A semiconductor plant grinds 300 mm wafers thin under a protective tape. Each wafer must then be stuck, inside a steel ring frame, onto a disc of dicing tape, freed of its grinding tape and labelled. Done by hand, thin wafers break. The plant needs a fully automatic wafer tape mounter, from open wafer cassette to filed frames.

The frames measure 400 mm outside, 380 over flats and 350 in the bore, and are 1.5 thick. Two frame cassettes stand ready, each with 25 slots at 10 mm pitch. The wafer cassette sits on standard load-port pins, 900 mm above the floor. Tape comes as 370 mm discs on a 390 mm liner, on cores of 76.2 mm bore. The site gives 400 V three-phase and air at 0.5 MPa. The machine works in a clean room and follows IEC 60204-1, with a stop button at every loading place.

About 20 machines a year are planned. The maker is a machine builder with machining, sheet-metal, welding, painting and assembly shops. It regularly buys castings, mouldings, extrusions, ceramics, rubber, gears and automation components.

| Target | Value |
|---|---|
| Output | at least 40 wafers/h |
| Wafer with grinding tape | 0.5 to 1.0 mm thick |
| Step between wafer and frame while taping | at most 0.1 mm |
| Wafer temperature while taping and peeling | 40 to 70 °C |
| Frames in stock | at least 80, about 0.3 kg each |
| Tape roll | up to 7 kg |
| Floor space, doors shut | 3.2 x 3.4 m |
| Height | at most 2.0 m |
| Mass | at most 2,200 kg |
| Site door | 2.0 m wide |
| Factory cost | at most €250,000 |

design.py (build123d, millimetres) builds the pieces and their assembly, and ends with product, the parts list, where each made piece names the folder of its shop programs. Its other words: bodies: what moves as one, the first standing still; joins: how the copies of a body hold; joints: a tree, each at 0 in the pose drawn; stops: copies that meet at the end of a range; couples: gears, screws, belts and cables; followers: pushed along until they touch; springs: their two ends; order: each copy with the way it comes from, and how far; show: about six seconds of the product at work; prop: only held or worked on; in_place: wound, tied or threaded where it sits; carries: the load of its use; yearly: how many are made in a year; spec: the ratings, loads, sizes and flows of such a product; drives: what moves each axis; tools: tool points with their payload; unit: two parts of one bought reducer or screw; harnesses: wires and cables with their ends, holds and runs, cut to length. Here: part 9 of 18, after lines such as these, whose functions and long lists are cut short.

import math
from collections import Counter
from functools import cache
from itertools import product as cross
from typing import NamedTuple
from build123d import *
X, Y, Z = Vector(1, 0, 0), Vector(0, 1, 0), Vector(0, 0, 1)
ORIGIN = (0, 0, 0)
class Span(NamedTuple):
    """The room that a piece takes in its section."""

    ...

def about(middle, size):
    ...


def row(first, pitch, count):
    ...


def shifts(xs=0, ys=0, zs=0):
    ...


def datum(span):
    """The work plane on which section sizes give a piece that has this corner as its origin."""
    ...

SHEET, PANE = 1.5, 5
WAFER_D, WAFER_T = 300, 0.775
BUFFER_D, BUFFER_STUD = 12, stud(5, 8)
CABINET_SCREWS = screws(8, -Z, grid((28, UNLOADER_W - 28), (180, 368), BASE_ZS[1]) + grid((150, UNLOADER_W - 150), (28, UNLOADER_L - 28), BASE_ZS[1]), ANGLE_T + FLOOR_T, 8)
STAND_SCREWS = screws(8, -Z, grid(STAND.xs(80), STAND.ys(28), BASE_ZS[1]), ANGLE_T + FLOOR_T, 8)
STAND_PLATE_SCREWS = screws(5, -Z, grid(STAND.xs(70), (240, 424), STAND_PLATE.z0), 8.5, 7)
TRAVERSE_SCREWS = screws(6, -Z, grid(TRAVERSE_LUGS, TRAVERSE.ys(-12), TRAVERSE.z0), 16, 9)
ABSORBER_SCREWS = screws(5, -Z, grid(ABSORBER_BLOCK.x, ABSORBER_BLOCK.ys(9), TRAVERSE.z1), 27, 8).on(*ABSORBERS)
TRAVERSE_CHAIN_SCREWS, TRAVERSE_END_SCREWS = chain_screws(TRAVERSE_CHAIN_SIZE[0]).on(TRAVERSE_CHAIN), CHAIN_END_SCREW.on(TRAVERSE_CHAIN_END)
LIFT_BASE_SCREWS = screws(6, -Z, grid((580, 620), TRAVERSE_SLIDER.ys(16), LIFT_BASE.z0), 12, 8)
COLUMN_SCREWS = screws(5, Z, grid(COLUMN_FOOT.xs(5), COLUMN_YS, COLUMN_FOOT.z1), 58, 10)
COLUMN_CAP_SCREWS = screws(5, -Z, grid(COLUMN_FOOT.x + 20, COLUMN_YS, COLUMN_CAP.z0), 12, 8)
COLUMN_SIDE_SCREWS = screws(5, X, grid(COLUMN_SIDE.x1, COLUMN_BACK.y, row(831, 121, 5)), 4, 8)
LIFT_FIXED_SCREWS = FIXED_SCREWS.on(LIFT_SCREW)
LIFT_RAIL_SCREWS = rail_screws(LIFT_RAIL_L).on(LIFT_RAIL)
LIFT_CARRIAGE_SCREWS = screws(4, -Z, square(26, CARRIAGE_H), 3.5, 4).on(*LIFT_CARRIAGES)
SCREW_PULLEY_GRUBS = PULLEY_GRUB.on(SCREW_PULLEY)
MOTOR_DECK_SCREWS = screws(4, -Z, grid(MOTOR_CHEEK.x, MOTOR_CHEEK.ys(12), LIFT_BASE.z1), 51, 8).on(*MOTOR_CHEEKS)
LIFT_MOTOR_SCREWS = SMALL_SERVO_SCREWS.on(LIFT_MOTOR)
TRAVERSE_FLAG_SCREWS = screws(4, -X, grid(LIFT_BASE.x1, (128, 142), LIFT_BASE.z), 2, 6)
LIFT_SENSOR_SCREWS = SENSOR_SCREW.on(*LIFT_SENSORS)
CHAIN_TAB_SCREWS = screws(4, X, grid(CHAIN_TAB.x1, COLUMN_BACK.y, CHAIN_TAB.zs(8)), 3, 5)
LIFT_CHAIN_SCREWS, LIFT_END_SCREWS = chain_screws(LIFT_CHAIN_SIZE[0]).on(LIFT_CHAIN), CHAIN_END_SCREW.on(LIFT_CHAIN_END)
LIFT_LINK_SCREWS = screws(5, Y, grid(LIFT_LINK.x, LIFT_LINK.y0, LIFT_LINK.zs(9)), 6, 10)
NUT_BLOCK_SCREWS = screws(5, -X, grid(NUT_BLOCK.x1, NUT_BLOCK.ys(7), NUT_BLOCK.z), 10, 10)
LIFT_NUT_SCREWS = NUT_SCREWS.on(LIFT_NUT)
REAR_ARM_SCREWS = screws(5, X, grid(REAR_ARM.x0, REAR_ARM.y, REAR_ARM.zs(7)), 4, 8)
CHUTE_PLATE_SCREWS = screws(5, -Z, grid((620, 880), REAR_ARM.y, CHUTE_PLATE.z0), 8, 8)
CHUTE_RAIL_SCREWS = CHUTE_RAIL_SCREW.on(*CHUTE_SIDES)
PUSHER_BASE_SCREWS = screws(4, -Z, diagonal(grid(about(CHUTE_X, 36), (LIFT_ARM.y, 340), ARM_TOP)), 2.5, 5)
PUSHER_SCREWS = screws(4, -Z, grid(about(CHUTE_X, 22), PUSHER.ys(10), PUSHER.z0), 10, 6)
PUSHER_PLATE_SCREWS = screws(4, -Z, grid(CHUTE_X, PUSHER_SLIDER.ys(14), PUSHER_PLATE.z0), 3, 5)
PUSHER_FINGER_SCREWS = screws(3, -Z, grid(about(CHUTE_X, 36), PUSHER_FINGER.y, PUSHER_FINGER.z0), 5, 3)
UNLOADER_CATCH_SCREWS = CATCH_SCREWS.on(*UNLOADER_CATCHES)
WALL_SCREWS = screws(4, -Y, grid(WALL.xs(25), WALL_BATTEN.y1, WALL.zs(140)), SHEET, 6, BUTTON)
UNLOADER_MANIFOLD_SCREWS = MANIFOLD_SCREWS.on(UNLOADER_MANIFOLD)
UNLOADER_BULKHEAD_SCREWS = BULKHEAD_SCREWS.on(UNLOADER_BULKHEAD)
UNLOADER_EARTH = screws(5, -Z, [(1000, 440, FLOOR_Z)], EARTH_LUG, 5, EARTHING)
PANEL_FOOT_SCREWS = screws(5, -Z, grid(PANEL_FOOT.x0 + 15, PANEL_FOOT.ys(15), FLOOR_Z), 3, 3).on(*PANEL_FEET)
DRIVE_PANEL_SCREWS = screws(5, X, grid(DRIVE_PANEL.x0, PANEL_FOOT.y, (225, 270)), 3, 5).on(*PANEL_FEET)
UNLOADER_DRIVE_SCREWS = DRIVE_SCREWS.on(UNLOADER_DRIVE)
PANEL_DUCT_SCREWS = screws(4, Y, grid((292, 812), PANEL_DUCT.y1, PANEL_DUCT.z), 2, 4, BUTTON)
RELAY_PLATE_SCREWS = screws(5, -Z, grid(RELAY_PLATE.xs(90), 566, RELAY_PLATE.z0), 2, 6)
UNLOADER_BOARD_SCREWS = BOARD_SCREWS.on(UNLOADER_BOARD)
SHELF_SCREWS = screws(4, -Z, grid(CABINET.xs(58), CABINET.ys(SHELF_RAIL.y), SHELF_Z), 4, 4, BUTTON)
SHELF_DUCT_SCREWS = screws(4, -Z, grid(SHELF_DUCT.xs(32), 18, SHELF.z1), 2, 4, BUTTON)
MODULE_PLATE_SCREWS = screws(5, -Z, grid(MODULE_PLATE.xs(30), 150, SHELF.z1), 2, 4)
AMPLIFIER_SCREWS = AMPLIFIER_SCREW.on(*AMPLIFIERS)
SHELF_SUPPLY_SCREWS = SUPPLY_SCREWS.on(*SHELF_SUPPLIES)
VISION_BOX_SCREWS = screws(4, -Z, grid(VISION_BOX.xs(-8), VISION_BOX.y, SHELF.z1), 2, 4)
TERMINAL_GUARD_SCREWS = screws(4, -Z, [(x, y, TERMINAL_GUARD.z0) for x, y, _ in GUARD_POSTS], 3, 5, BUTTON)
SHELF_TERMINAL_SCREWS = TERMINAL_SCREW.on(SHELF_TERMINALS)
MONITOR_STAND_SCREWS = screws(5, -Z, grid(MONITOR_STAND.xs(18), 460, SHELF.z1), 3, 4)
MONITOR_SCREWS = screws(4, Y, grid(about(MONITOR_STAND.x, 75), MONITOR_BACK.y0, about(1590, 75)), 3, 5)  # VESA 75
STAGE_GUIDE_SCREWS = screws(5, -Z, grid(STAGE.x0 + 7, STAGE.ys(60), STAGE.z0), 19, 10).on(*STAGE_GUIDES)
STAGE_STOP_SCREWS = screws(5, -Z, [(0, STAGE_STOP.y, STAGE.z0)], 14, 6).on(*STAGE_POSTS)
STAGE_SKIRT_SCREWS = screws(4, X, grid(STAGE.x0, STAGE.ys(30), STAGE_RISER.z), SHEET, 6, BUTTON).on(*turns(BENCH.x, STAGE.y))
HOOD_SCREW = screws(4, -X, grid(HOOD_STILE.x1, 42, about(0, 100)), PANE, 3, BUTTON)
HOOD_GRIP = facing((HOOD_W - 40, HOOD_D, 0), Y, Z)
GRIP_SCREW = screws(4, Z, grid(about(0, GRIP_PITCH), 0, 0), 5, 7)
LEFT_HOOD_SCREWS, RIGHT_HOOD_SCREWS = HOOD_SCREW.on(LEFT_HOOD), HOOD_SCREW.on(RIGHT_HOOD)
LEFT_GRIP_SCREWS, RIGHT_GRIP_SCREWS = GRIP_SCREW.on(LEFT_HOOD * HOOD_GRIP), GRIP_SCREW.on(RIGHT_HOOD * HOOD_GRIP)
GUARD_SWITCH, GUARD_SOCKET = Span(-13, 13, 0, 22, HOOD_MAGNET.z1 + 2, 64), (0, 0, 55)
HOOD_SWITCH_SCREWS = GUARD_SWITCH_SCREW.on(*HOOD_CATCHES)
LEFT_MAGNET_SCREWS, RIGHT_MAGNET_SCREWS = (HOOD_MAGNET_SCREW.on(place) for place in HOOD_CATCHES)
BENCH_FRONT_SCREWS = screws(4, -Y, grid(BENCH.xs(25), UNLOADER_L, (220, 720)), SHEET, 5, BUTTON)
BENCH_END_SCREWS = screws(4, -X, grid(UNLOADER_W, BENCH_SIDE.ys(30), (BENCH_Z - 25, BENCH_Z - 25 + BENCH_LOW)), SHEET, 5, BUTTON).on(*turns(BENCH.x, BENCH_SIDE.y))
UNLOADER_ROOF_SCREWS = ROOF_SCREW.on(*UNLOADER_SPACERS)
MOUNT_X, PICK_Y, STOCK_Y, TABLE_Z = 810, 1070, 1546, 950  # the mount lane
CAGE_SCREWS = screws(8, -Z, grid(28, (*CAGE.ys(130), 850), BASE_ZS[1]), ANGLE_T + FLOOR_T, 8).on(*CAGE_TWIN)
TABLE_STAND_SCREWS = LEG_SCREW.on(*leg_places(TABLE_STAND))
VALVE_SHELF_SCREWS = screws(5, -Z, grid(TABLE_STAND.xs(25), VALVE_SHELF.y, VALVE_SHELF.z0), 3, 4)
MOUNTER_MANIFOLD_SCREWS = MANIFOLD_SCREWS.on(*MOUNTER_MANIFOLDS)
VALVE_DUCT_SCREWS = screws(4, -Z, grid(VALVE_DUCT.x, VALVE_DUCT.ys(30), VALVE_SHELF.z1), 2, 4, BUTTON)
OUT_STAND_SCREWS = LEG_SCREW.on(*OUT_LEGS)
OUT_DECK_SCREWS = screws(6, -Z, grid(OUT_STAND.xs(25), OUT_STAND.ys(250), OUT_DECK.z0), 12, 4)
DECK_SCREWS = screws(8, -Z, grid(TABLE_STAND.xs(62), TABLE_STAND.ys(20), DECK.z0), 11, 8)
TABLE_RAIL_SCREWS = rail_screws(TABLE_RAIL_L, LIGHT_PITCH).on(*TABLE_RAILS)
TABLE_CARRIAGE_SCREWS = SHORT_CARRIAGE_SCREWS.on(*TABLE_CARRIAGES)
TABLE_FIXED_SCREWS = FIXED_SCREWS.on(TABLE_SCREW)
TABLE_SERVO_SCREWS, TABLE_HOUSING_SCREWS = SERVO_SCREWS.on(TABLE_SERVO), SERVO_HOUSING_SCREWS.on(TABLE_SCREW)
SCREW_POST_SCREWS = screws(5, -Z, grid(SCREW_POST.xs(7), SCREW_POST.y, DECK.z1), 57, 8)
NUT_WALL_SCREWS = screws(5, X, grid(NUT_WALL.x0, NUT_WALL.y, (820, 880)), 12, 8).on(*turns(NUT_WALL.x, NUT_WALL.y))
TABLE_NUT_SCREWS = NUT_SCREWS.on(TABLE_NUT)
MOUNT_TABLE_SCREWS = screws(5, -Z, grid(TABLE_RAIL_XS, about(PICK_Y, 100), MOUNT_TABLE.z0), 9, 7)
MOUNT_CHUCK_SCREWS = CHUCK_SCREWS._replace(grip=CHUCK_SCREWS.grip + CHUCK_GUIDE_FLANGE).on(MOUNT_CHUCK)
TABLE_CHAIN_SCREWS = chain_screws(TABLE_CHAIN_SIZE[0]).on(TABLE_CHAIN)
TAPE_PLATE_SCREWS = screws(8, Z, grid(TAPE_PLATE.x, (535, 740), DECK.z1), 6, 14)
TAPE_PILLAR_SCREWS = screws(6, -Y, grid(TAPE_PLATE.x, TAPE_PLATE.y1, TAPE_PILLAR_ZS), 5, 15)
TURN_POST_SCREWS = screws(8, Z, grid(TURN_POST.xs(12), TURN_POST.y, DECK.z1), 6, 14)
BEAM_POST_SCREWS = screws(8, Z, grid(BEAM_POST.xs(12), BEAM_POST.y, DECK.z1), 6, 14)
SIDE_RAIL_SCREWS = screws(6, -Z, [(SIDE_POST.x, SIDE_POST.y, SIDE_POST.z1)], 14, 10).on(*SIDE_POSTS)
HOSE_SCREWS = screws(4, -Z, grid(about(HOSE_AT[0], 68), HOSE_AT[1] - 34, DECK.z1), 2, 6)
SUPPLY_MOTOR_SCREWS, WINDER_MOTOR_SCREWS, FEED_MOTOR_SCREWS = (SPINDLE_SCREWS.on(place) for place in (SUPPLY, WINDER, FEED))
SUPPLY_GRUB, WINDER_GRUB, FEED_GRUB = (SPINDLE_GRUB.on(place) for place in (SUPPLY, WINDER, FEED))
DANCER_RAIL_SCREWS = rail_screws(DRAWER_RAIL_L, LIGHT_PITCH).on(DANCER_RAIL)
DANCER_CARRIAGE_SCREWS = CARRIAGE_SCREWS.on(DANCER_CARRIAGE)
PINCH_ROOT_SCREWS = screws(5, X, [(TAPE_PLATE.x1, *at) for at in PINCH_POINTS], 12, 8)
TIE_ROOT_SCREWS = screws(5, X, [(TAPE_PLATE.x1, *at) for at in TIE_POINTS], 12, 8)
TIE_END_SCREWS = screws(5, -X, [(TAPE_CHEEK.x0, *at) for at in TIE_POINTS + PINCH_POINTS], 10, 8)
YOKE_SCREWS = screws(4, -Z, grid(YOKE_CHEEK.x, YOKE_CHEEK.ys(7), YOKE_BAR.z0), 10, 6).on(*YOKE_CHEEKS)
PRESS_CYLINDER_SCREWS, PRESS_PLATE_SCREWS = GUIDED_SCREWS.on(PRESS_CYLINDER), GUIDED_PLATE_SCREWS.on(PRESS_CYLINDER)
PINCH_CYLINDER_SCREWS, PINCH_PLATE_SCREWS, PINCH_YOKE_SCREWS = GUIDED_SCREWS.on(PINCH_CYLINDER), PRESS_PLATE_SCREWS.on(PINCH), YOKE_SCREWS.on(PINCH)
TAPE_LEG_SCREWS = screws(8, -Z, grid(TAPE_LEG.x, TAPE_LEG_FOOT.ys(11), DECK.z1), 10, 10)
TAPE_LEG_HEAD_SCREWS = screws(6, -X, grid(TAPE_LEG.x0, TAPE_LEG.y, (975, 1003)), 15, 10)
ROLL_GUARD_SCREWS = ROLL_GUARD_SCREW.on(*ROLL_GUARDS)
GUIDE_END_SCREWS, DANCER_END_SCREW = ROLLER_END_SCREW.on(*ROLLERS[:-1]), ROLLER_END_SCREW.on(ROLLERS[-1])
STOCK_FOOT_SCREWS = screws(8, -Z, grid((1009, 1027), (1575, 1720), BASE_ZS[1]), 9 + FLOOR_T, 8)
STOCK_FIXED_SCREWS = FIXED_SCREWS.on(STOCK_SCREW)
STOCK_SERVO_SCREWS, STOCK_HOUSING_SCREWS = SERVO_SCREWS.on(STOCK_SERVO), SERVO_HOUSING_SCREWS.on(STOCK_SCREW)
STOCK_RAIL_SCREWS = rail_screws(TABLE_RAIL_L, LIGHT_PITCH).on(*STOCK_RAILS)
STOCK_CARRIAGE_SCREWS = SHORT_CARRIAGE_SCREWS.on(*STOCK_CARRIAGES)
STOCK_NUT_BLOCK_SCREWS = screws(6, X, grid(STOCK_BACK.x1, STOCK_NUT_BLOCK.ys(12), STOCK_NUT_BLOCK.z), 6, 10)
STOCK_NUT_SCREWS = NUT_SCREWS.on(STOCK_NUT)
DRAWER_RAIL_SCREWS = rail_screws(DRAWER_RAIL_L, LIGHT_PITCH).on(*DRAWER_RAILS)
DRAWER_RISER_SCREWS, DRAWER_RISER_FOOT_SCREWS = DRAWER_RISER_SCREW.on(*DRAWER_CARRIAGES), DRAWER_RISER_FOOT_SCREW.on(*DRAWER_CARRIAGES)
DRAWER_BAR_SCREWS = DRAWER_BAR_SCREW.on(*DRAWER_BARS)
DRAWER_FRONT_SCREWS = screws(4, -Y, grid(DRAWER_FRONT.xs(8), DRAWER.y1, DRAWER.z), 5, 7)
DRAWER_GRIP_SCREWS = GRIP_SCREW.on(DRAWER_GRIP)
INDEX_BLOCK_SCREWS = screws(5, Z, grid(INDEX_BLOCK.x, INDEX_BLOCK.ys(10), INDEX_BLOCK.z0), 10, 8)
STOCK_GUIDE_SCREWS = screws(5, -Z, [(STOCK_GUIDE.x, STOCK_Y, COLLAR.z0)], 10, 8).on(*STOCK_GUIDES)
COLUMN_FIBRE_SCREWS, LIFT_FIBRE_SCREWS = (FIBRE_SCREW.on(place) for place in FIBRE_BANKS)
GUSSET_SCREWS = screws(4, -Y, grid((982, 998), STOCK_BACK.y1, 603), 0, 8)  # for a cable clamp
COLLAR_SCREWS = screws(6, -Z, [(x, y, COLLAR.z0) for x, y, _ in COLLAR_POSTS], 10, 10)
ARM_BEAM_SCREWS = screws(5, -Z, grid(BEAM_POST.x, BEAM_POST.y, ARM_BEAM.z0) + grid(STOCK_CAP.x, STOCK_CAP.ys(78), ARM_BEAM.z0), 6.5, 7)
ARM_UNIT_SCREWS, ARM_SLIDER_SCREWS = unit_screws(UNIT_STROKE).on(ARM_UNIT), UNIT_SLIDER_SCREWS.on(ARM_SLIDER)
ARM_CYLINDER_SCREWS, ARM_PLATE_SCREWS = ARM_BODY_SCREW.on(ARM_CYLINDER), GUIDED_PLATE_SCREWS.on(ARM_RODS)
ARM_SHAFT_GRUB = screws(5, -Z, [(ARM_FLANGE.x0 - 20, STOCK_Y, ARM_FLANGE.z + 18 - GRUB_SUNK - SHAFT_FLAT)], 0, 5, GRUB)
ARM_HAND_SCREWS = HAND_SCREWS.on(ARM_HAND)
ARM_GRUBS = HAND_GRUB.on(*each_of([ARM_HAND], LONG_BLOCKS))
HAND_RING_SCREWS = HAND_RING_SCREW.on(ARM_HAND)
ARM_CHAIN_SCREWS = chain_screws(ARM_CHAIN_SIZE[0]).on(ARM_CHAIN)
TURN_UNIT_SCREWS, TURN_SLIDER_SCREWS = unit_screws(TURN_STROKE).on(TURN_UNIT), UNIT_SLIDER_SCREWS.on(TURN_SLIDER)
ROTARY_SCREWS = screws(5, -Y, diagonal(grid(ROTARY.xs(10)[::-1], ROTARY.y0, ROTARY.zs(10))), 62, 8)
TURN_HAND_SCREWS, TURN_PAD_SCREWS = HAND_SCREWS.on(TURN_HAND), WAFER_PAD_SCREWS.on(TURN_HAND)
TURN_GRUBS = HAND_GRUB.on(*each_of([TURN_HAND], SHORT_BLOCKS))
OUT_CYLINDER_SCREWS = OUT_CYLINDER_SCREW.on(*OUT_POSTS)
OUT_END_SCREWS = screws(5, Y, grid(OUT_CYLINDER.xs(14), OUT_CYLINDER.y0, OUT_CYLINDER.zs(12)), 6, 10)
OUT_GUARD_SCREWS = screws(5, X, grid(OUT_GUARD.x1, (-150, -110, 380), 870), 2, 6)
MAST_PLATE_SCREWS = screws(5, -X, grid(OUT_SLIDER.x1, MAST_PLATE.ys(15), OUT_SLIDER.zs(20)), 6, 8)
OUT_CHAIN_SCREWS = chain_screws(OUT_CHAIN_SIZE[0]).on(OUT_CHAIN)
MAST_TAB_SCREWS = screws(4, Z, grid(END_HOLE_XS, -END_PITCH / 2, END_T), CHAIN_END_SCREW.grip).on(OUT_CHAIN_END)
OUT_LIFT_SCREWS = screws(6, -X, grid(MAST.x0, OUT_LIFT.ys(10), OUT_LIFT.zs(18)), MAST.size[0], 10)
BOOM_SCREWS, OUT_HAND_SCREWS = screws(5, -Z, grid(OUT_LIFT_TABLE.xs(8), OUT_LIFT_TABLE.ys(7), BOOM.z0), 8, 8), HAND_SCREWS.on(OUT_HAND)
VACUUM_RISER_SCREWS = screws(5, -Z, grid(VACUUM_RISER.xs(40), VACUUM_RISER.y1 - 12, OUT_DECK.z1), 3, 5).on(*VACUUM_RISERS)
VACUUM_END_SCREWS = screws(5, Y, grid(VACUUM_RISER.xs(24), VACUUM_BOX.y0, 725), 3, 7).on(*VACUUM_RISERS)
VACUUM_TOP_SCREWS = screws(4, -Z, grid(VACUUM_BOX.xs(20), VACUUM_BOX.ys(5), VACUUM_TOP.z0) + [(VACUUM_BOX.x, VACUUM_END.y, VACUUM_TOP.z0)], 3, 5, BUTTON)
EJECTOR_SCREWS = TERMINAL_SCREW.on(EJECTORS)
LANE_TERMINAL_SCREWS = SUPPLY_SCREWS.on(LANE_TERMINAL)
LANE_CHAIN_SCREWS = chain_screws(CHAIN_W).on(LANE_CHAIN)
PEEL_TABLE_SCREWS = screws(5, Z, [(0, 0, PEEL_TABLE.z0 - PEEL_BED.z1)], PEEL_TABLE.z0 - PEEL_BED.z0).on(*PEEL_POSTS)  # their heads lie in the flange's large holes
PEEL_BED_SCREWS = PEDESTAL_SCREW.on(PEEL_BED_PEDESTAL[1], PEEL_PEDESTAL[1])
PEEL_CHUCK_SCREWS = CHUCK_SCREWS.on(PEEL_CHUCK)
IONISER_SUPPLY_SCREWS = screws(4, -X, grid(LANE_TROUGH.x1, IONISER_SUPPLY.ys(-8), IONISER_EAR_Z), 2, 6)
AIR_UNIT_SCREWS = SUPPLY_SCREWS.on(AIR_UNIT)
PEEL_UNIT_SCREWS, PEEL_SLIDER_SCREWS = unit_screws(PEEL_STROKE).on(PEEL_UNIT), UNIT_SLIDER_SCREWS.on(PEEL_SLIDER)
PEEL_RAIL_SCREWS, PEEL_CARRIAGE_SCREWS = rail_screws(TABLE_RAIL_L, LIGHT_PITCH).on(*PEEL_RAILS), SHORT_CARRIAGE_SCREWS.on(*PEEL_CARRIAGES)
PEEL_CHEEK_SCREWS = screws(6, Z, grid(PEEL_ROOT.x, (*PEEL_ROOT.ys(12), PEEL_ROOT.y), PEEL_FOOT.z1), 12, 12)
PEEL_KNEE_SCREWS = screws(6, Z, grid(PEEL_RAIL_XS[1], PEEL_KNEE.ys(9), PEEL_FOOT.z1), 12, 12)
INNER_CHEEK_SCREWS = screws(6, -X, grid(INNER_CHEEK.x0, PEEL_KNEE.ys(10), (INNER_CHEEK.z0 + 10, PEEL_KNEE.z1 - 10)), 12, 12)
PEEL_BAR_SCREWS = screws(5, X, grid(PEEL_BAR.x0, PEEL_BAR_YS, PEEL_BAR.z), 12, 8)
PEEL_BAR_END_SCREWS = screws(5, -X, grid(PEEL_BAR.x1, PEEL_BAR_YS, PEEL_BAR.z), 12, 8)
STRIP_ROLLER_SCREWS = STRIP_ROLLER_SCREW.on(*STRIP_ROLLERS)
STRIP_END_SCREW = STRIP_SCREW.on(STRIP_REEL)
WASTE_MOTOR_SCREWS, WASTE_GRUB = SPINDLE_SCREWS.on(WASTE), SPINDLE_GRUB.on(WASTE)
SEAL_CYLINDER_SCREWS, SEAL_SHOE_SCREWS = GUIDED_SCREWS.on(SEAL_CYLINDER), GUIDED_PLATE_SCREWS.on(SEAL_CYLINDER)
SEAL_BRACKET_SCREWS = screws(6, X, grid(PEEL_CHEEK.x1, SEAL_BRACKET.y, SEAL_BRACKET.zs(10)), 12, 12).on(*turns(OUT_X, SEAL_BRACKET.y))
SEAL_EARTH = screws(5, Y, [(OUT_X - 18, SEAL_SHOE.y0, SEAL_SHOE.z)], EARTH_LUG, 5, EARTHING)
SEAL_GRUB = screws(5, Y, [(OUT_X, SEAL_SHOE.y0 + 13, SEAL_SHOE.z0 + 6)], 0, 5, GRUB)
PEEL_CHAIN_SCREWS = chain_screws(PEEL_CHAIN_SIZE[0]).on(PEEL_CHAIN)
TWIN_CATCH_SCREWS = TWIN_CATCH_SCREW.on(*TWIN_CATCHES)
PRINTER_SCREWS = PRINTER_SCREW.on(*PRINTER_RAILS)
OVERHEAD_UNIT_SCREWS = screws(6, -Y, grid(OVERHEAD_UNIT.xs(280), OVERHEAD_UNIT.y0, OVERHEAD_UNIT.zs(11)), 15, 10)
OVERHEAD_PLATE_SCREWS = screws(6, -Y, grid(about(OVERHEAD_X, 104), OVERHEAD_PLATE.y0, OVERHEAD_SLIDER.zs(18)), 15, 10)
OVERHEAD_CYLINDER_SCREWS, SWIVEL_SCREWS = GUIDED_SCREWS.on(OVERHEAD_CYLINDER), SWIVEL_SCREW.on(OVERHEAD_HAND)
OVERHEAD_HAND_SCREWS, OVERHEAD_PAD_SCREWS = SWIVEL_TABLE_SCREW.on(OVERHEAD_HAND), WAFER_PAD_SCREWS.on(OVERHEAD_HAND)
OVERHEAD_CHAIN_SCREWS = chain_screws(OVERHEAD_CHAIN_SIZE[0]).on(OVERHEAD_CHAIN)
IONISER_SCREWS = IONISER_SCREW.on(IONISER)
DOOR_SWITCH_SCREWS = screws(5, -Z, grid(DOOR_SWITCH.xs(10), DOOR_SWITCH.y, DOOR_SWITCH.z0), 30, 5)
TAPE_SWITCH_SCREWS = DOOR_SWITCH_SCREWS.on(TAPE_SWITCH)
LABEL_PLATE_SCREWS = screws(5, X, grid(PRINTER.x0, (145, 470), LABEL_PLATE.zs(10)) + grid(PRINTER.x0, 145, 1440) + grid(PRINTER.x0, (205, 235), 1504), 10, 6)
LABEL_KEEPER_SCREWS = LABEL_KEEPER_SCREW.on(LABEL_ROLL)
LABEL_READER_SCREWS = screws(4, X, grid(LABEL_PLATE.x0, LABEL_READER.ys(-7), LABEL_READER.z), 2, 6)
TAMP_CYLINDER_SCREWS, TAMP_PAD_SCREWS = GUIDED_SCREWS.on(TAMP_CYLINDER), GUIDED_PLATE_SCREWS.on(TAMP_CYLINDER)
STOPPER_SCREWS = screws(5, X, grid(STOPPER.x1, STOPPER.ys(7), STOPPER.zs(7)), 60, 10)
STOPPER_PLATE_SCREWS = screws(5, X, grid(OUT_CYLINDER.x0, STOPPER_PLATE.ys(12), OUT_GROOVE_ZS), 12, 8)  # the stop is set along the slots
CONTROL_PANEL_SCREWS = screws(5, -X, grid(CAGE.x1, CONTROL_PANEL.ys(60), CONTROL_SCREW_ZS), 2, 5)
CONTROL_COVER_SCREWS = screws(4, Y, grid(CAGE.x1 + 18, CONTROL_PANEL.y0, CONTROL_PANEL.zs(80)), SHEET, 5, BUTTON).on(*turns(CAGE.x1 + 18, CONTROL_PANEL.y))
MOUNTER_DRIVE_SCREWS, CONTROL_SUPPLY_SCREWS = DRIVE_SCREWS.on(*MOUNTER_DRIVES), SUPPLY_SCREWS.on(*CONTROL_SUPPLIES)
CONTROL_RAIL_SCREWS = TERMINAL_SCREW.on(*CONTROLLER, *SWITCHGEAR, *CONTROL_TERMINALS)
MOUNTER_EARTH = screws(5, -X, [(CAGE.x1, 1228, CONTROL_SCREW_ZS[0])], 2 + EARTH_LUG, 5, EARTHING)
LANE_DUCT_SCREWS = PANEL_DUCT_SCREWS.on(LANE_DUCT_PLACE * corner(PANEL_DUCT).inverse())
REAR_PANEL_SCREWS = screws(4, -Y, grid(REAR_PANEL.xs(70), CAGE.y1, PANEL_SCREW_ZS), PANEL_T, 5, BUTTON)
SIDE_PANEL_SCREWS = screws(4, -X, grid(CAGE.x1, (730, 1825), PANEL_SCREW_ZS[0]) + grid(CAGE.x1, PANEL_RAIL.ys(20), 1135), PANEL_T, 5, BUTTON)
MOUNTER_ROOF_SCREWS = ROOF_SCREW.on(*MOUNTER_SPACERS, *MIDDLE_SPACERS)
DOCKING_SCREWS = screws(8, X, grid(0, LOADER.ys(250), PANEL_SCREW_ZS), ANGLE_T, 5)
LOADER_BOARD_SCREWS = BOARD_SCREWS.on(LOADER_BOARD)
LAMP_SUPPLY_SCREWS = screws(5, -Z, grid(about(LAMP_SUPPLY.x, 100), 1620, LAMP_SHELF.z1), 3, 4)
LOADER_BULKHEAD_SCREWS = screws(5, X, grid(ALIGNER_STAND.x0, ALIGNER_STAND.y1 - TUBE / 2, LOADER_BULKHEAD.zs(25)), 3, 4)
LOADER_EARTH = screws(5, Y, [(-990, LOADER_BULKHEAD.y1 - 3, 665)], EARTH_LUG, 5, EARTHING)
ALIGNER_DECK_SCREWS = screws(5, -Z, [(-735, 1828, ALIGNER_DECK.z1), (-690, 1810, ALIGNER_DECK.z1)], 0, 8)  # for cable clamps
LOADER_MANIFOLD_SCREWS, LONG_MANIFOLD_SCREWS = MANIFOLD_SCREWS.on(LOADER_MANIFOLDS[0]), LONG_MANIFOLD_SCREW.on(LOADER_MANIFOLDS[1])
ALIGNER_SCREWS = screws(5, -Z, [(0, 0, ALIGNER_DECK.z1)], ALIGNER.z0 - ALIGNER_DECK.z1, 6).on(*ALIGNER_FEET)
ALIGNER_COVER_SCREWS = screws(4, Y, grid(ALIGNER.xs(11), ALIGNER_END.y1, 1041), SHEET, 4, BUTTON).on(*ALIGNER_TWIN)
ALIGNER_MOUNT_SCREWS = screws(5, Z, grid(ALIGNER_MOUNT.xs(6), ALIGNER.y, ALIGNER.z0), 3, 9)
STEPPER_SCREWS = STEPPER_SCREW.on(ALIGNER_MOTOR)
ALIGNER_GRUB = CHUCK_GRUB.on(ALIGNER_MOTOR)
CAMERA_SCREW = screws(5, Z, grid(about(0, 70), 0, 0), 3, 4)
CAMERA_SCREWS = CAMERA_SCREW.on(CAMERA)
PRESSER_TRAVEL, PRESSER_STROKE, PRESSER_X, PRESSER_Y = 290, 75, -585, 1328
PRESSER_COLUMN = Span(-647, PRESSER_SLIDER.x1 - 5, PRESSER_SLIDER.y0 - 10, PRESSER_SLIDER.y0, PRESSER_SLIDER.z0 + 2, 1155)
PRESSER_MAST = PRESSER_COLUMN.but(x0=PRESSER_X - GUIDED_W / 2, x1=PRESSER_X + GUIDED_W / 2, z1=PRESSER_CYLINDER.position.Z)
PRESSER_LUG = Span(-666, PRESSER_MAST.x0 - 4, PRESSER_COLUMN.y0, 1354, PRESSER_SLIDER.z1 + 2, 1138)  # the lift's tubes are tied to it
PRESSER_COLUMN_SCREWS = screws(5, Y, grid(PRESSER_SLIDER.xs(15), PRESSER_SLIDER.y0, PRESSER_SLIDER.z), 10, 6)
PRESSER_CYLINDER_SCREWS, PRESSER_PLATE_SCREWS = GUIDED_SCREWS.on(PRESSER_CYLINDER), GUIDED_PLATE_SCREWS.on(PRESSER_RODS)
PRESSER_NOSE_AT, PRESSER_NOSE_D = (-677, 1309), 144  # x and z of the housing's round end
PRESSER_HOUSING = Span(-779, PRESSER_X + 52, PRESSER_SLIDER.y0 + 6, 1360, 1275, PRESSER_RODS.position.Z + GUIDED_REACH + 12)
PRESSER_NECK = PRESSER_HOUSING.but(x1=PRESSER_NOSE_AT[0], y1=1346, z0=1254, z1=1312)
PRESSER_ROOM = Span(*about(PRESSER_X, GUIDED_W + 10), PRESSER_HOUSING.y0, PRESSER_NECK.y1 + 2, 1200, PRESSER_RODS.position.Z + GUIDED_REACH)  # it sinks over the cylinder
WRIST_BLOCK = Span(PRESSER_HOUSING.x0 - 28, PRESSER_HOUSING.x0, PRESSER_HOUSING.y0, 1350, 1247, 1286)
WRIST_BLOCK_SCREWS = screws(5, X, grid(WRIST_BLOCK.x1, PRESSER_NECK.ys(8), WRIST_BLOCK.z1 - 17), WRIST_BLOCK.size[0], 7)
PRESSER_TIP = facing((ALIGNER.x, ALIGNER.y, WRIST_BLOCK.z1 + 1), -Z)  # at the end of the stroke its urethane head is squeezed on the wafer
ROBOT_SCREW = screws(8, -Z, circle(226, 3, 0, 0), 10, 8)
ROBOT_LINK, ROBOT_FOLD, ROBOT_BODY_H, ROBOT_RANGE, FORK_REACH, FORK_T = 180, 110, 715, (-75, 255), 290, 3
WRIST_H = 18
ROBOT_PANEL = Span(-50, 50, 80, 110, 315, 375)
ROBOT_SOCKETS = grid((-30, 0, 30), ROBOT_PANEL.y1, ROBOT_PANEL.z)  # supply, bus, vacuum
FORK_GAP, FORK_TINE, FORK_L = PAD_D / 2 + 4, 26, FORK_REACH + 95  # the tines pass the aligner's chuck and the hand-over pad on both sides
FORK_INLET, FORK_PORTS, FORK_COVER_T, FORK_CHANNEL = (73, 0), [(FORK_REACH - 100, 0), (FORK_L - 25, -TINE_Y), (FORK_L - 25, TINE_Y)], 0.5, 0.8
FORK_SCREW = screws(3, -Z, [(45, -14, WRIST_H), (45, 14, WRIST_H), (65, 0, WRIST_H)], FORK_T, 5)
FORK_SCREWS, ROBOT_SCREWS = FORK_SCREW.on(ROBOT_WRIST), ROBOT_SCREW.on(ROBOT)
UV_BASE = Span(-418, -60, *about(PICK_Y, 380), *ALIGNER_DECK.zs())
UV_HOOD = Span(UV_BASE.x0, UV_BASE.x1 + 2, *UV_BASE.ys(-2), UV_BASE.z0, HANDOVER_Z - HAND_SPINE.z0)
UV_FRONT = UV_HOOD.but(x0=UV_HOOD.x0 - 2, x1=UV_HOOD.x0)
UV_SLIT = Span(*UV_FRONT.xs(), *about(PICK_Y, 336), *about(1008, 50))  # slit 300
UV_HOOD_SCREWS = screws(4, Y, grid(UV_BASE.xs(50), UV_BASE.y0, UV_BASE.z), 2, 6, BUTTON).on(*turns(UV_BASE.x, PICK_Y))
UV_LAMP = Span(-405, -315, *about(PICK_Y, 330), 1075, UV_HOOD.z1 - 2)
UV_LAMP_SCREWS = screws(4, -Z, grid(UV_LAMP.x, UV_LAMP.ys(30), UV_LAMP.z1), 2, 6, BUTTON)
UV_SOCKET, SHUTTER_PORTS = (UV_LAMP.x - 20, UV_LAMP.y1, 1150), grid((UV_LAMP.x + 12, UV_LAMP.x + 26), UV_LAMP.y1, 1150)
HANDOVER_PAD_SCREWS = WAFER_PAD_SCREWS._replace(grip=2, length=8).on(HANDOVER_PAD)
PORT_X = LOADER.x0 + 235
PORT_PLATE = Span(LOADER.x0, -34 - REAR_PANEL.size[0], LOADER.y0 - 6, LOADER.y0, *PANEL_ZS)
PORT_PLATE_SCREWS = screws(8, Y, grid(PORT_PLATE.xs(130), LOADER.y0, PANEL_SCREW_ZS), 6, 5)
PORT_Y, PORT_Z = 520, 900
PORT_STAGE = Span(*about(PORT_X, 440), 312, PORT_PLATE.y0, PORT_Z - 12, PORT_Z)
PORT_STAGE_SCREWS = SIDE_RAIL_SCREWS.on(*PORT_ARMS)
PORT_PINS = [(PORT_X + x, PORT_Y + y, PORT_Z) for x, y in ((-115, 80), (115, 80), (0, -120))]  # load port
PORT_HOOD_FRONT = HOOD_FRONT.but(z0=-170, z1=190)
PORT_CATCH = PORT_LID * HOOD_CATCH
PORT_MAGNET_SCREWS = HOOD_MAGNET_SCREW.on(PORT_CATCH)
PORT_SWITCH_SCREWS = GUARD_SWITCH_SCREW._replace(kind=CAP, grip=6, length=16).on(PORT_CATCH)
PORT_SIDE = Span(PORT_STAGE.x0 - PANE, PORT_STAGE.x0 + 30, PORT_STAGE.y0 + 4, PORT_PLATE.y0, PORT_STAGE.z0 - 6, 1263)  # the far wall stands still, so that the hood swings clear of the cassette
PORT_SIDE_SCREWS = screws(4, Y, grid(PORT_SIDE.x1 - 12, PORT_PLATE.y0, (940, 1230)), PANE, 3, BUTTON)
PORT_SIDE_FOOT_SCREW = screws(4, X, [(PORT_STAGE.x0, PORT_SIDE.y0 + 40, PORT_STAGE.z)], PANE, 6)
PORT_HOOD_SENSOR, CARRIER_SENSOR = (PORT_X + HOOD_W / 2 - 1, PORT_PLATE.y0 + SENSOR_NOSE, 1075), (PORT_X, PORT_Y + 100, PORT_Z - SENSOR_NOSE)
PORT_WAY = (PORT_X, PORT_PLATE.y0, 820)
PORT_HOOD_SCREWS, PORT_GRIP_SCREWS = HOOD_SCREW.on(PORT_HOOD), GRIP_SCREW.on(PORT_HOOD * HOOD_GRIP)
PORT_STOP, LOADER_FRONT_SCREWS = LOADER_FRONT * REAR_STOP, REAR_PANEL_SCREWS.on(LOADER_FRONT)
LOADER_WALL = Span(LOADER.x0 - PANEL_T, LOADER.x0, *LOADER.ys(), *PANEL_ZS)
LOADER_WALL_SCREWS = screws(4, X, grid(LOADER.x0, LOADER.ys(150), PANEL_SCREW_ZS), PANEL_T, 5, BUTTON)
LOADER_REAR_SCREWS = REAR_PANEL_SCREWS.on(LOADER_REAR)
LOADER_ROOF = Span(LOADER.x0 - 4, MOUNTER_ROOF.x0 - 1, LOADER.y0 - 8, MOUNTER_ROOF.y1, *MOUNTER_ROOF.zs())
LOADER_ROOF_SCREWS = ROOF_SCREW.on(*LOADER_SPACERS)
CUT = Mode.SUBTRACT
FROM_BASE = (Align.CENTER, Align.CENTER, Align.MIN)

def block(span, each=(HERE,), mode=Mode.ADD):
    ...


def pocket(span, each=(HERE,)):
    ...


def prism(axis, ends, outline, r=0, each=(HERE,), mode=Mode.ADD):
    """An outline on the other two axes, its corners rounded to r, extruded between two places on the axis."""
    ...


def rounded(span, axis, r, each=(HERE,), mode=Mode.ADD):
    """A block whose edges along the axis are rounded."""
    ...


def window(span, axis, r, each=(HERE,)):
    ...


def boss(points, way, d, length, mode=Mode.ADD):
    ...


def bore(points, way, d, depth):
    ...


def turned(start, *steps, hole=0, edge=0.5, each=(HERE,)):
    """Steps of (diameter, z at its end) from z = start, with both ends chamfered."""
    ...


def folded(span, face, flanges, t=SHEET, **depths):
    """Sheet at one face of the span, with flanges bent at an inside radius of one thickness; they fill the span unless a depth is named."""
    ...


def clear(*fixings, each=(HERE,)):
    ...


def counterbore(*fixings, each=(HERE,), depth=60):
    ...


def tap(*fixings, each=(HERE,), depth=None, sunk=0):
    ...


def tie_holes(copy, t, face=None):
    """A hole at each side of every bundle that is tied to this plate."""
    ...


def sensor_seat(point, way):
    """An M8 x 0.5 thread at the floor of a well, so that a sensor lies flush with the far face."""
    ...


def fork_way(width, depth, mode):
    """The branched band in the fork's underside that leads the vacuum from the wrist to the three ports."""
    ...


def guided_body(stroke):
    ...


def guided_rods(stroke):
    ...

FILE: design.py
@cache
def make_presser_column():
    with BuildPart(datum(PRESSER_COLUMN)) as part:
        c, mast, lug = PRESSER_COLUMN, PRESSER_MAST, PRESSER_LUG
        prism("y", (c.y0, lug.y1), [(lug.x0, c.z0), (c.x1, c.z0), (c.x1, mast.z1), (mast.x0, mast.z1), (mast.x0, c.z1 + 25), (lug.x0, c.z1)], 11)
        for room in (c.but(x0=lug.x1, z1=mast.z1), c.but(x0=lug.x0, z1=lug.z0), c.but(x0=lug.x0, z0=lug.z1, z1=mast.z1)):
            pocket(room.but(y0=c.y1, y1=lug.y1))
        clear(PRESSER_COLUMN_SCREWS)
        tap(PRESSER_CYLINDER_SCREWS)
    return part.part


@cache
def make_presser_cylinder():
    with BuildPart() as part:
        guided_body(PRESSER_STROKE)
    return part.part


@cache
def make_presser_rods():
    with BuildPart() as part:
        guided_rods(PRESSER_STROKE)
    return part.part


@cache
def make_presser_housing():
    with BuildPart(datum(PRESSER_HOUSING)) as part:
        h, neck, (x, z) = PRESSER_HOUSING, PRESSER_NECK, PRESSER_NOSE_AT
        with BuildPart(mode=Mode.PRIVATE) as body:
            with BuildSketch(Plane.XZ.offset(-h.y1)) as outline:
                with Locations((x, z)):
                    Circle(PRESSER_NOSE_D / 2)
                for arm in (h.but(x0=x), neck):
                    with Locations((arm.x, arm.z)):
                        Rectangle(arm.size[0], arm.size[2])
                fillet(outline.vertices(), 9)
            extrude(amount=h.size[1])
        add(body.part)
        pocket(Span(h.x0, x - PRESSER_NOSE_D / 2 - 1, neck.y1, h.y1, neck.z0 - 20, neck.z1 + 20))
        window(PRESSER_ROOM, "y", 6)
        bore((x - 8, h.y0, z), Y, 80, h.size[1] - 8)  # it lightens the nose
        counterbore(PRESSER_PLATE_SCREWS, depth=80)
        tap(WRIST_BLOCK_SCREWS)
    return part.part


@cache
def make_wrist_block():
    with BuildPart(datum(WRIST_BLOCK)) as part:
        w, (_, y, z) = WRIST_BLOCK, PRESSER_TIP.position
        prism("x", w.xs(), [(w.y0, w.z0), (w.y1 - 14, w.z0), (w.y1 - 14, w.z0 + 14), (w.y1, w.z0 + 14), (w.y1, z), (y + 14, z), (y + 14, z + 14), (w.y0, z + 14)], 6.5)
        clear(WRIST_BLOCK_SCREWS)
        tap(BUFFER_STUD.on(PRESSER_TIP), depth=14)
    return part.part


@cache
def make_lamp_chamber_base():
    with BuildPart(datum(UV_BASE)) as part:
        block(UV_BASE)
        tap(UV_HOOD_SCREWS)
    return part.part


@cache
def make_lamp_chamber_hood():
    with BuildPart(datum(UV_HOOD)) as part:
        folded(UV_HOOD, "z1", "y0 y1 x1", 2)
        clear(UV_HOOD_SCREWS, UV_LAMP_SCREWS, HANDOVER_PAD_SCREWS)
        bore(UV_SOCKET, Y, 24, 30)
        bore(SHUTTER_PORTS, Y, 9, 30)
        window(Span(*UV_LAMP.xs(15), -2.5, 2.5, UV_LAMP.z1, UV_HOOD.z1), "z", 2, shifts(ys=row(PICK_Y - 84, 12, 15)))  # for the air of the lamp's fan
        tie_holes("Lamp chamber hood-1", 2)
    return part.part


@cache
def make_lamp_chamber_front():
    with BuildPart(datum(UV_FRONT)) as part:
        rounded(UV_FRONT, "x", 4)
        window(UV_SLIT, "x", 2)
    return part.part


@cache
def make_ultraviolet_lamp():
    with BuildPart(datum(UV_LAMP)) as part:
        u = UV_LAMP
        block(u)
        bore((u.x, u.y0 + 8, u.z0), Y, 76, u.size[1] - 16)
        boss((u.x, u.y0, u.z0 + 18), Y, 18, u.size[1])
        tap(UV_LAMP_SCREWS)
        bore(SHUTTER_PORTS, -Y, 6, 8)
    return part.part


@cache
def make_robot_body():
    with BuildPart() as part:
        turned(0, (250, ROBOT_SCREW.grip), (200, ROBOT_BODY_H), edge=2)
        block(ROBOT_PANEL)
        bore(ROBOT_SOCKETS[2], -Y, 4, 10)
        bore((0, 0, ROBOT_BODY_H), -Z, 120.1, 410)
        clear(ROBOT_SCREW)
    return part.part


@cache
def make_robot_column():
    with BuildPart() as part:
        turned(-410, (120, 0), edge=1)
        bore(ORIGIN, -Z, 50.1, 30)
    return part.part


@cache
def make_robot_upper_arm():
    with BuildPart() as part:
        rounded(Span(-45, ROBOT_LINK + 45, -45, 45, 1, 34), "z", 44)
        turned(-30, (50, 2))
        bore((ROBOT_LINK, 0, 34), -Z, 40.1, 20)
    return part.part


@cache
def make_robot_forearm():
    with BuildPart() as part:
        rounded(Span(-36, ROBOT_LINK + 36, -36, 36, 1, 28), "z", 35)
        turned(-20, (40, 2))
        bore((ROBOT_LINK, 0, 28), -Z, 30.1, 16)
    return part.part


@cache
def make_robot_wrist():
    with BuildPart() as part:
        rounded(Span(-30, 78, -30, 30, 1, WRIST_H), "z", 14)
        turned(-16, (30, 2))
        tap(FORK_SCREW)
        bore((*FORK_INLET, WRIST_H), -Z, 2, 10)  # vacuum outlet
    return part.part


@cache
def make_wafer_fork():
    with BuildPart() as part:
        half = [(32, 26), (150, 26), (205, FORK_GAP + FORK_TINE), (FORK_L, FORK_GAP + FORK_TINE), (FORK_L, FORK_GAP), (FORK_REACH - FORK_GAP, FORK_GAP)]
        prism("z", (WRIST_H, WRIST_H + FORK_T), half + [(x, -y) for x, y in reversed(half)], 8)
        ports = [(x, y, WRIST_H + FORK_T) for x, y in FORK_PORTS]
        bore(ports, -Z, 14, 0.5)
        bore(ports, -Z, 2, FORK_T)
        fork_way(9.2, FORK_COVER_T, CUT)
        fork_way(3, FORK_COVER_T + FORK_CHANNEL, CUT)
        clear(FORK_SCREW)
    return part.part


@cache
def make_fork_cover():
    with BuildPart() as part:
        fork_way(9, FORK_COVER_T, Mode.ADD)
        bore((*FORK_INLET, WRIST_H), Z, 2, FORK_COVER_T)
    return part.part


@cache
def make_wafer():
    with BuildPart() as part:
        turned(0, (WAFER_D, WAFER_T), edge=0)
        prism("z", (0, WAFER_T), [(WAFER_D / 2 - 1, 0), (WAFER_D / 2 + 1, 2), (WAFER_D / 2 + 1, -2)], mode=CUT)
    return part.part


@cache
def make_edge_camera():
    with BuildPart() as part:
        block(Span(-45, 45, -20, 20, -3, 0))
        block(Span(-10, 10, -10, 10, -160, 0))
        rounded(Span(-20, 20, -20, 20, -220, -160), "z", 3)
        turned(-290, (70, -275), (32, -220))
        clear(CAMERA_SCREW)
    return part.part


@cache
def make_port_plate():
    with BuildPart(datum(PORT_PLATE)) as part:
        rounded(PORT_PLATE, "y", 2)
        window(Span(*about(PORT_X, 360), *PORT_PLATE.ys(), 915, 1230), "y", 10)
        clear(PORT_PLATE_SCREWS, PORT_SWITCH_SCREWS)
        with Locations(PORT_CATCH):
            bore(GUARD_SOCKET, -Y, 16, 6)
        sensor_seat(PORT_HOOD_SENSOR, Y)
        bore(PORT_WAY, Y, 22, 6)
        tie_holes("Port plate-1", 6)
        tap(PORT_SIDE_SCREWS, depth=6)
    return part.part


@cache
def make_port_stage():
    with BuildPart(datum(PORT_STAGE)) as part:
        rounded(PORT_STAGE, "z", 5)
        bore(PORT_PINS, -Z, 8, 12)
        tap(PORT_STAGE_SCREWS, depth=PORT_STAGE.size[2])
        sensor_seat(CARRIER_SENSOR, -Z)
        tap(PORT_SIDE_FOOT_SCREW)
    return part.part


@cache
def make_coupling_pin():
    with BuildPart() as part:
        turned(-10, (8, 0), (12, 7), edge=0)
        with Locations((0, 0, 7)):
            Sphere(6, arc_size1=0, align=FROM_BASE)
    return part.part


@cache
def make_port_hood():
    with BuildPart() as part:
        folded(PORT_HOOD_FRONT, "y1", "x0", PANE)
        clear(GRIP_SCREW.on(HOOD_GRIP), HOOD_SCREW)
    return part.part


@cache
def make_port_side():
    with BuildPart(datum(PORT_SIDE)) as part:
        folded(PORT_SIDE, "x0", "y1", PANE)
        pocket(PORT_SIDE.but(y0=PORT_SIDE.y1 - 3 * PANE, z1=PORT_Z + 2))
        clear(PORT_SIDE_SCREWS, PORT_SIDE_FOOT_SCREW)
    return part.part


@cache
def make_loader_wall():
    with BuildPart(datum(LOADER_WALL)) as part:
        rounded(LOADER_WALL, "x", 2)
        clear(LOADER_WALL_SCREWS)
    return part.part


@cache
def make_loader_roof():
    with BuildPart(datum(LOADER_ROOF)) as part:
        folded(LOADER_ROOF, "z1", "x0 x1 y0 y1")
        clear(LOADER_ROOF_SCREWS)
    return part.part


# ---------------------------------------------------------------- Assembly

UNLOADER_FIXINGS = [
    STAND_SCREWS, STAND_PLATE_SCREWS, TRAVERSE_SCREWS, ABSORBER_SCREWS, LIFT_FIXED_SCREWS, LIFT_NUT_SCREWS, SCREW_PULLEY_GRUBS, COLUMN_SIDE_SCREWS, COLUMN_SCREWS,
    COLUMN_CAP_SCREWS, LIFT_RAIL_SCREWS, LIFT_SENSOR_SCREWS, REAR_ARM_SCREWS, NUT_BLOCK_SCREWS, LIFT_CARRIAGE_SCREWS, LIFT_LINK_SCREWS,
    LIFT_MOTOR_SCREWS, MOTOR_DECK_SCREWS, TRAVERSE_FLAG_SCREWS, LIFT_CHAIN_SCREWS, CHAIN_TAB_SCREWS, LIFT_BASE_SCREWS, CHUTE_PLATE_SCREWS,
    CHUTE_RAIL_SCREWS, CABINET_SCREWS, PUSHER_BASE_SCREWS, PUSHER_SCREWS, PUSHER_PLATE_SCREWS, PUSHER_FINGER_SCREWS, UNLOADER_MANIFOLD_SCREWS,
    UNLOADER_BULKHEAD_SCREWS, DRIVE_PANEL_SCREWS, UNLOADER_DRIVE_SCREWS, PANEL_DUCT_SCREWS, PANEL_FOOT_SCREWS, UNLOADER_BOARD_SCREWS, RELAY_PLATE_SCREWS,
    SHELF_SCREWS, MONITOR_SCREWS, MONITOR_STAND_SCREWS, VISION_BOX_SCREWS, AMPLIFIER_SCREWS, SHELF_SUPPLY_SCREWS, MODULE_PLATE_SCREWS,
    SHELF_TERMINAL_SCREWS, TERMINAL_GUARD_SCREWS, SHELF_DUCT_SCREWS, STAGE_GUIDE_SCREWS, WALL_SCREWS, LEFT_GRIP_SCREWS, LEFT_MAGNET_SCREWS, LEFT_HOOD_SCREWS,
    RIGHT_GRIP_SCREWS, RIGHT_MAGNET_SCREWS, RIGHT_HOOD_SCREWS, BENCH_FRONT_SCREWS, BENCH_END_SCREWS, UNLOADER_CATCH_SCREWS, UNLOADER_ROOF_SCREWS, TRAVERSE_CHAIN_SCREWS, UNLOADER_EARTH,
    TRAVERSE_END_SCREWS, LIFT_END_SCREWS, STAGE_SKIRT_SCREWS, HOOD_SWITCH_SCREWS, STAGE_STOP_SCREWS,
]
MOUNTER_FIXINGS = [
    TABLE_STAND_SCREWS, MOUNTER_MANIFOLD_SCREWS, VALVE_DUCT_SCREWS, VALVE_SHELF_SCREWS, OUT_STAND_SCREWS, TAPE_PLATE_SCREWS, TURN_POST_SCREWS,
    BEAM_POST_SCREWS, DECK_SCREWS, TABLE_RAIL_SCREWS, TABLE_FIXED_SCREWS, TABLE_NUT_SCREWS, TABLE_SERVO_SCREWS, TABLE_HOUSING_SCREWS,
    SCREW_POST_SCREWS, TABLE_CHAIN_SCREWS, MOUNT_TABLE_SCREWS, MOUNT_CHUCK_SCREWS, TABLE_CARRIAGE_SCREWS, NUT_WALL_SCREWS, DANCER_RAIL_SCREWS,
    DANCER_CARRIAGE_SCREWS, DANCER_END_SCREW, GUIDE_END_SCREWS, PRESS_CYLINDER_SCREWS, PRESS_PLATE_SCREWS, YOKE_SCREWS, PINCH_CYLINDER_SCREWS, PINCH_PLATE_SCREWS, PINCH_YOKE_SCREWS, TIE_ROOT_SCREWS, PINCH_ROOT_SCREWS,
    SUPPLY_MOTOR_SCREWS, SUPPLY_GRUB, WINDER_MOTOR_SCREWS, WINDER_GRUB, FEED_MOTOR_SCREWS, FEED_GRUB, TIE_END_SCREWS, ROLL_GUARD_SCREWS, TAPE_LEG_SCREWS, TAPE_LEG_HEAD_SCREWS,
    SIDE_RAIL_SCREWS, STOCK_RAIL_SCREWS, STOCK_FIXED_SCREWS, STOCK_NUT_SCREWS, STOCK_SERVO_SCREWS, STOCK_HOUSING_SCREWS, STOCK_CARRIAGE_SCREWS,
    STOCK_NUT_BLOCK_SCREWS, COLUMN_FIBRE_SCREWS, LIFT_FIBRE_SCREWS, GUSSET_SCREWS, INDEX_BLOCK_SCREWS, DRAWER_RAIL_SCREWS, DRAWER_BAR_SCREWS, DRAWER_FRONT_SCREWS,
    DRAWER_GRIP_SCREWS, DRAWER_RISER_SCREWS, DRAWER_RISER_FOOT_SCREWS, STOCK_FOOT_SCREWS, STOCK_GUIDE_SCREWS, COLLAR_SCREWS, ARM_BEAM_SCREWS, ARM_UNIT_SCREWS,
    ARM_PLATE_SCREWS, ARM_CYLINDER_SCREWS, ARM_SLIDER_SCREWS, ARM_SHAFT_GRUB, ARM_HAND_SCREWS, HAND_RING_SCREWS, ARM_GRUBS, ARM_CHAIN_SCREWS,
    TURN_UNIT_SCREWS, TURN_SLIDER_SCREWS, ROTARY_SCREWS, TURN_PAD_SCREWS, TURN_HAND_SCREWS, TURN_GRUBS, OUT_DECK_SCREWS, AIR_UNIT_SCREWS,
    EJECTOR_SCREWS, VACUUM_END_SCREWS, VACUUM_RISER_SCREWS, VACUUM_TOP_SCREWS, LANE_TERMINAL_SCREWS, LANE_CHAIN_SCREWS, PEEL_CHUCK_SCREWS,

    PEEL_TABLE_SCREWS, OUT_CYLINDER_SCREWS, OUT_END_SCREWS, OUT_GUARD_SCREWS, OUT_LIFT_SCREWS, MAST_PLATE_SCREWS, OUT_HAND_SCREWS, BOOM_SCREWS,
    PEEL_BED_SCREWS, PEEL_UNIT_SCREWS, IONISER_SUPPLY_SCREWS, PEEL_CHEEK_SCREWS, SEAL_BRACKET_SCREWS, STRIP_END_SCREW, PEEL_BAR_SCREWS, STRIP_ROLLER_SCREWS, SEAL_CYLINDER_SCREWS,
    SEAL_SHOE_SCREWS, SEAL_GRUB, SEAL_EARTH, WASTE_MOTOR_SCREWS, WASTE_GRUB, PEEL_SLIDER_SCREWS, CAGE_SCREWS, OVERHEAD_PLATE_SCREWS, OVERHEAD_CYLINDER_SCREWS,
    OVERHEAD_PAD_SCREWS, OVERHEAD_HAND_SCREWS, SWIVEL_SCREWS, OVERHEAD_CHAIN_SCREWS, OVERHEAD_UNIT_SCREWS, IONISER_SCREWS, DOOR_SWITCH_SCREWS,
    TAPE_SWITCH_SCREWS, LABEL_PLATE_SCREWS, LABEL_KEEPER_SCREWS, LABEL_READER_SCREWS, TAMP_CYLINDER_SCREWS, TAMP_PAD_SCREWS, PRINTER_SCREWS,
    HOSE_SCREWS, LANE_DUCT_SCREWS, CONTROL_PANEL_SCREWS, MOUNTER_DRIVE_SCREWS, CONTROL_SUPPLY_SCREWS, CONTROL_RAIL_SCREWS, CONTROL_COVER_SCREWS,
    REAR_PANEL_SCREWS, SIDE_PANEL_SCREWS, MOUNTER_ROOF_SCREWS, LAMP_SUPPLY_SCREWS, LOADER_BULKHEAD_SCREWS, LOADER_MANIFOLD_SCREWS, STEPPER_SCREWS,
    ALIGNER_GRUB, ALIGNER_MOUNT_SCREWS, ALIGNER_SCREWS, ALIGNER_DECK_SCREWS, ALIGNER_COVER_SCREWS, UV_LAMP_SCREWS, HANDOVER_PAD_SCREWS, UV_HOOD_SCREWS,
    ROBOT_SCREWS, FORK_SCREWS, CAMERA_SCREWS, PORT_STAGE_SCREWS, PORT_PLATE_SCREWS, PORT_GRIP_SCREWS, PORT_MAGNET_SCREWS, PORT_HOOD_SCREWS, PORT_SIDE_SCREWS, PORT_SIDE_FOOT_SCREW,
    DOCKING_SCREWS, LOADER_WALL_SCREWS, LOADER_REAR_SCREWS, LOADER_FRONT_SCREWS, LOADER_ROOF_SCREWS, LOADER_BOARD_SCREWS, LOADER_EARTH, MOUNTER_EARTH,
    OUT_CHAIN_SCREWS, PEEL_CHAIN_SCREWS, TWIN_CATCH_SCREWS, TAPE_PILLAR_SCREWS, PORT_SWITCH_SCREWS, STOPPER_SCREWS, STOPPER_PLATE_SCREWS,
    PEEL_RAIL_SCREWS, PEEL_CARRIAGE_SCREWS, PEEL_KNEE_SCREWS, INNER_CHEEK_SCREWS, PEEL_BAR_END_SCREWS, MAST_TAB_SCREWS,
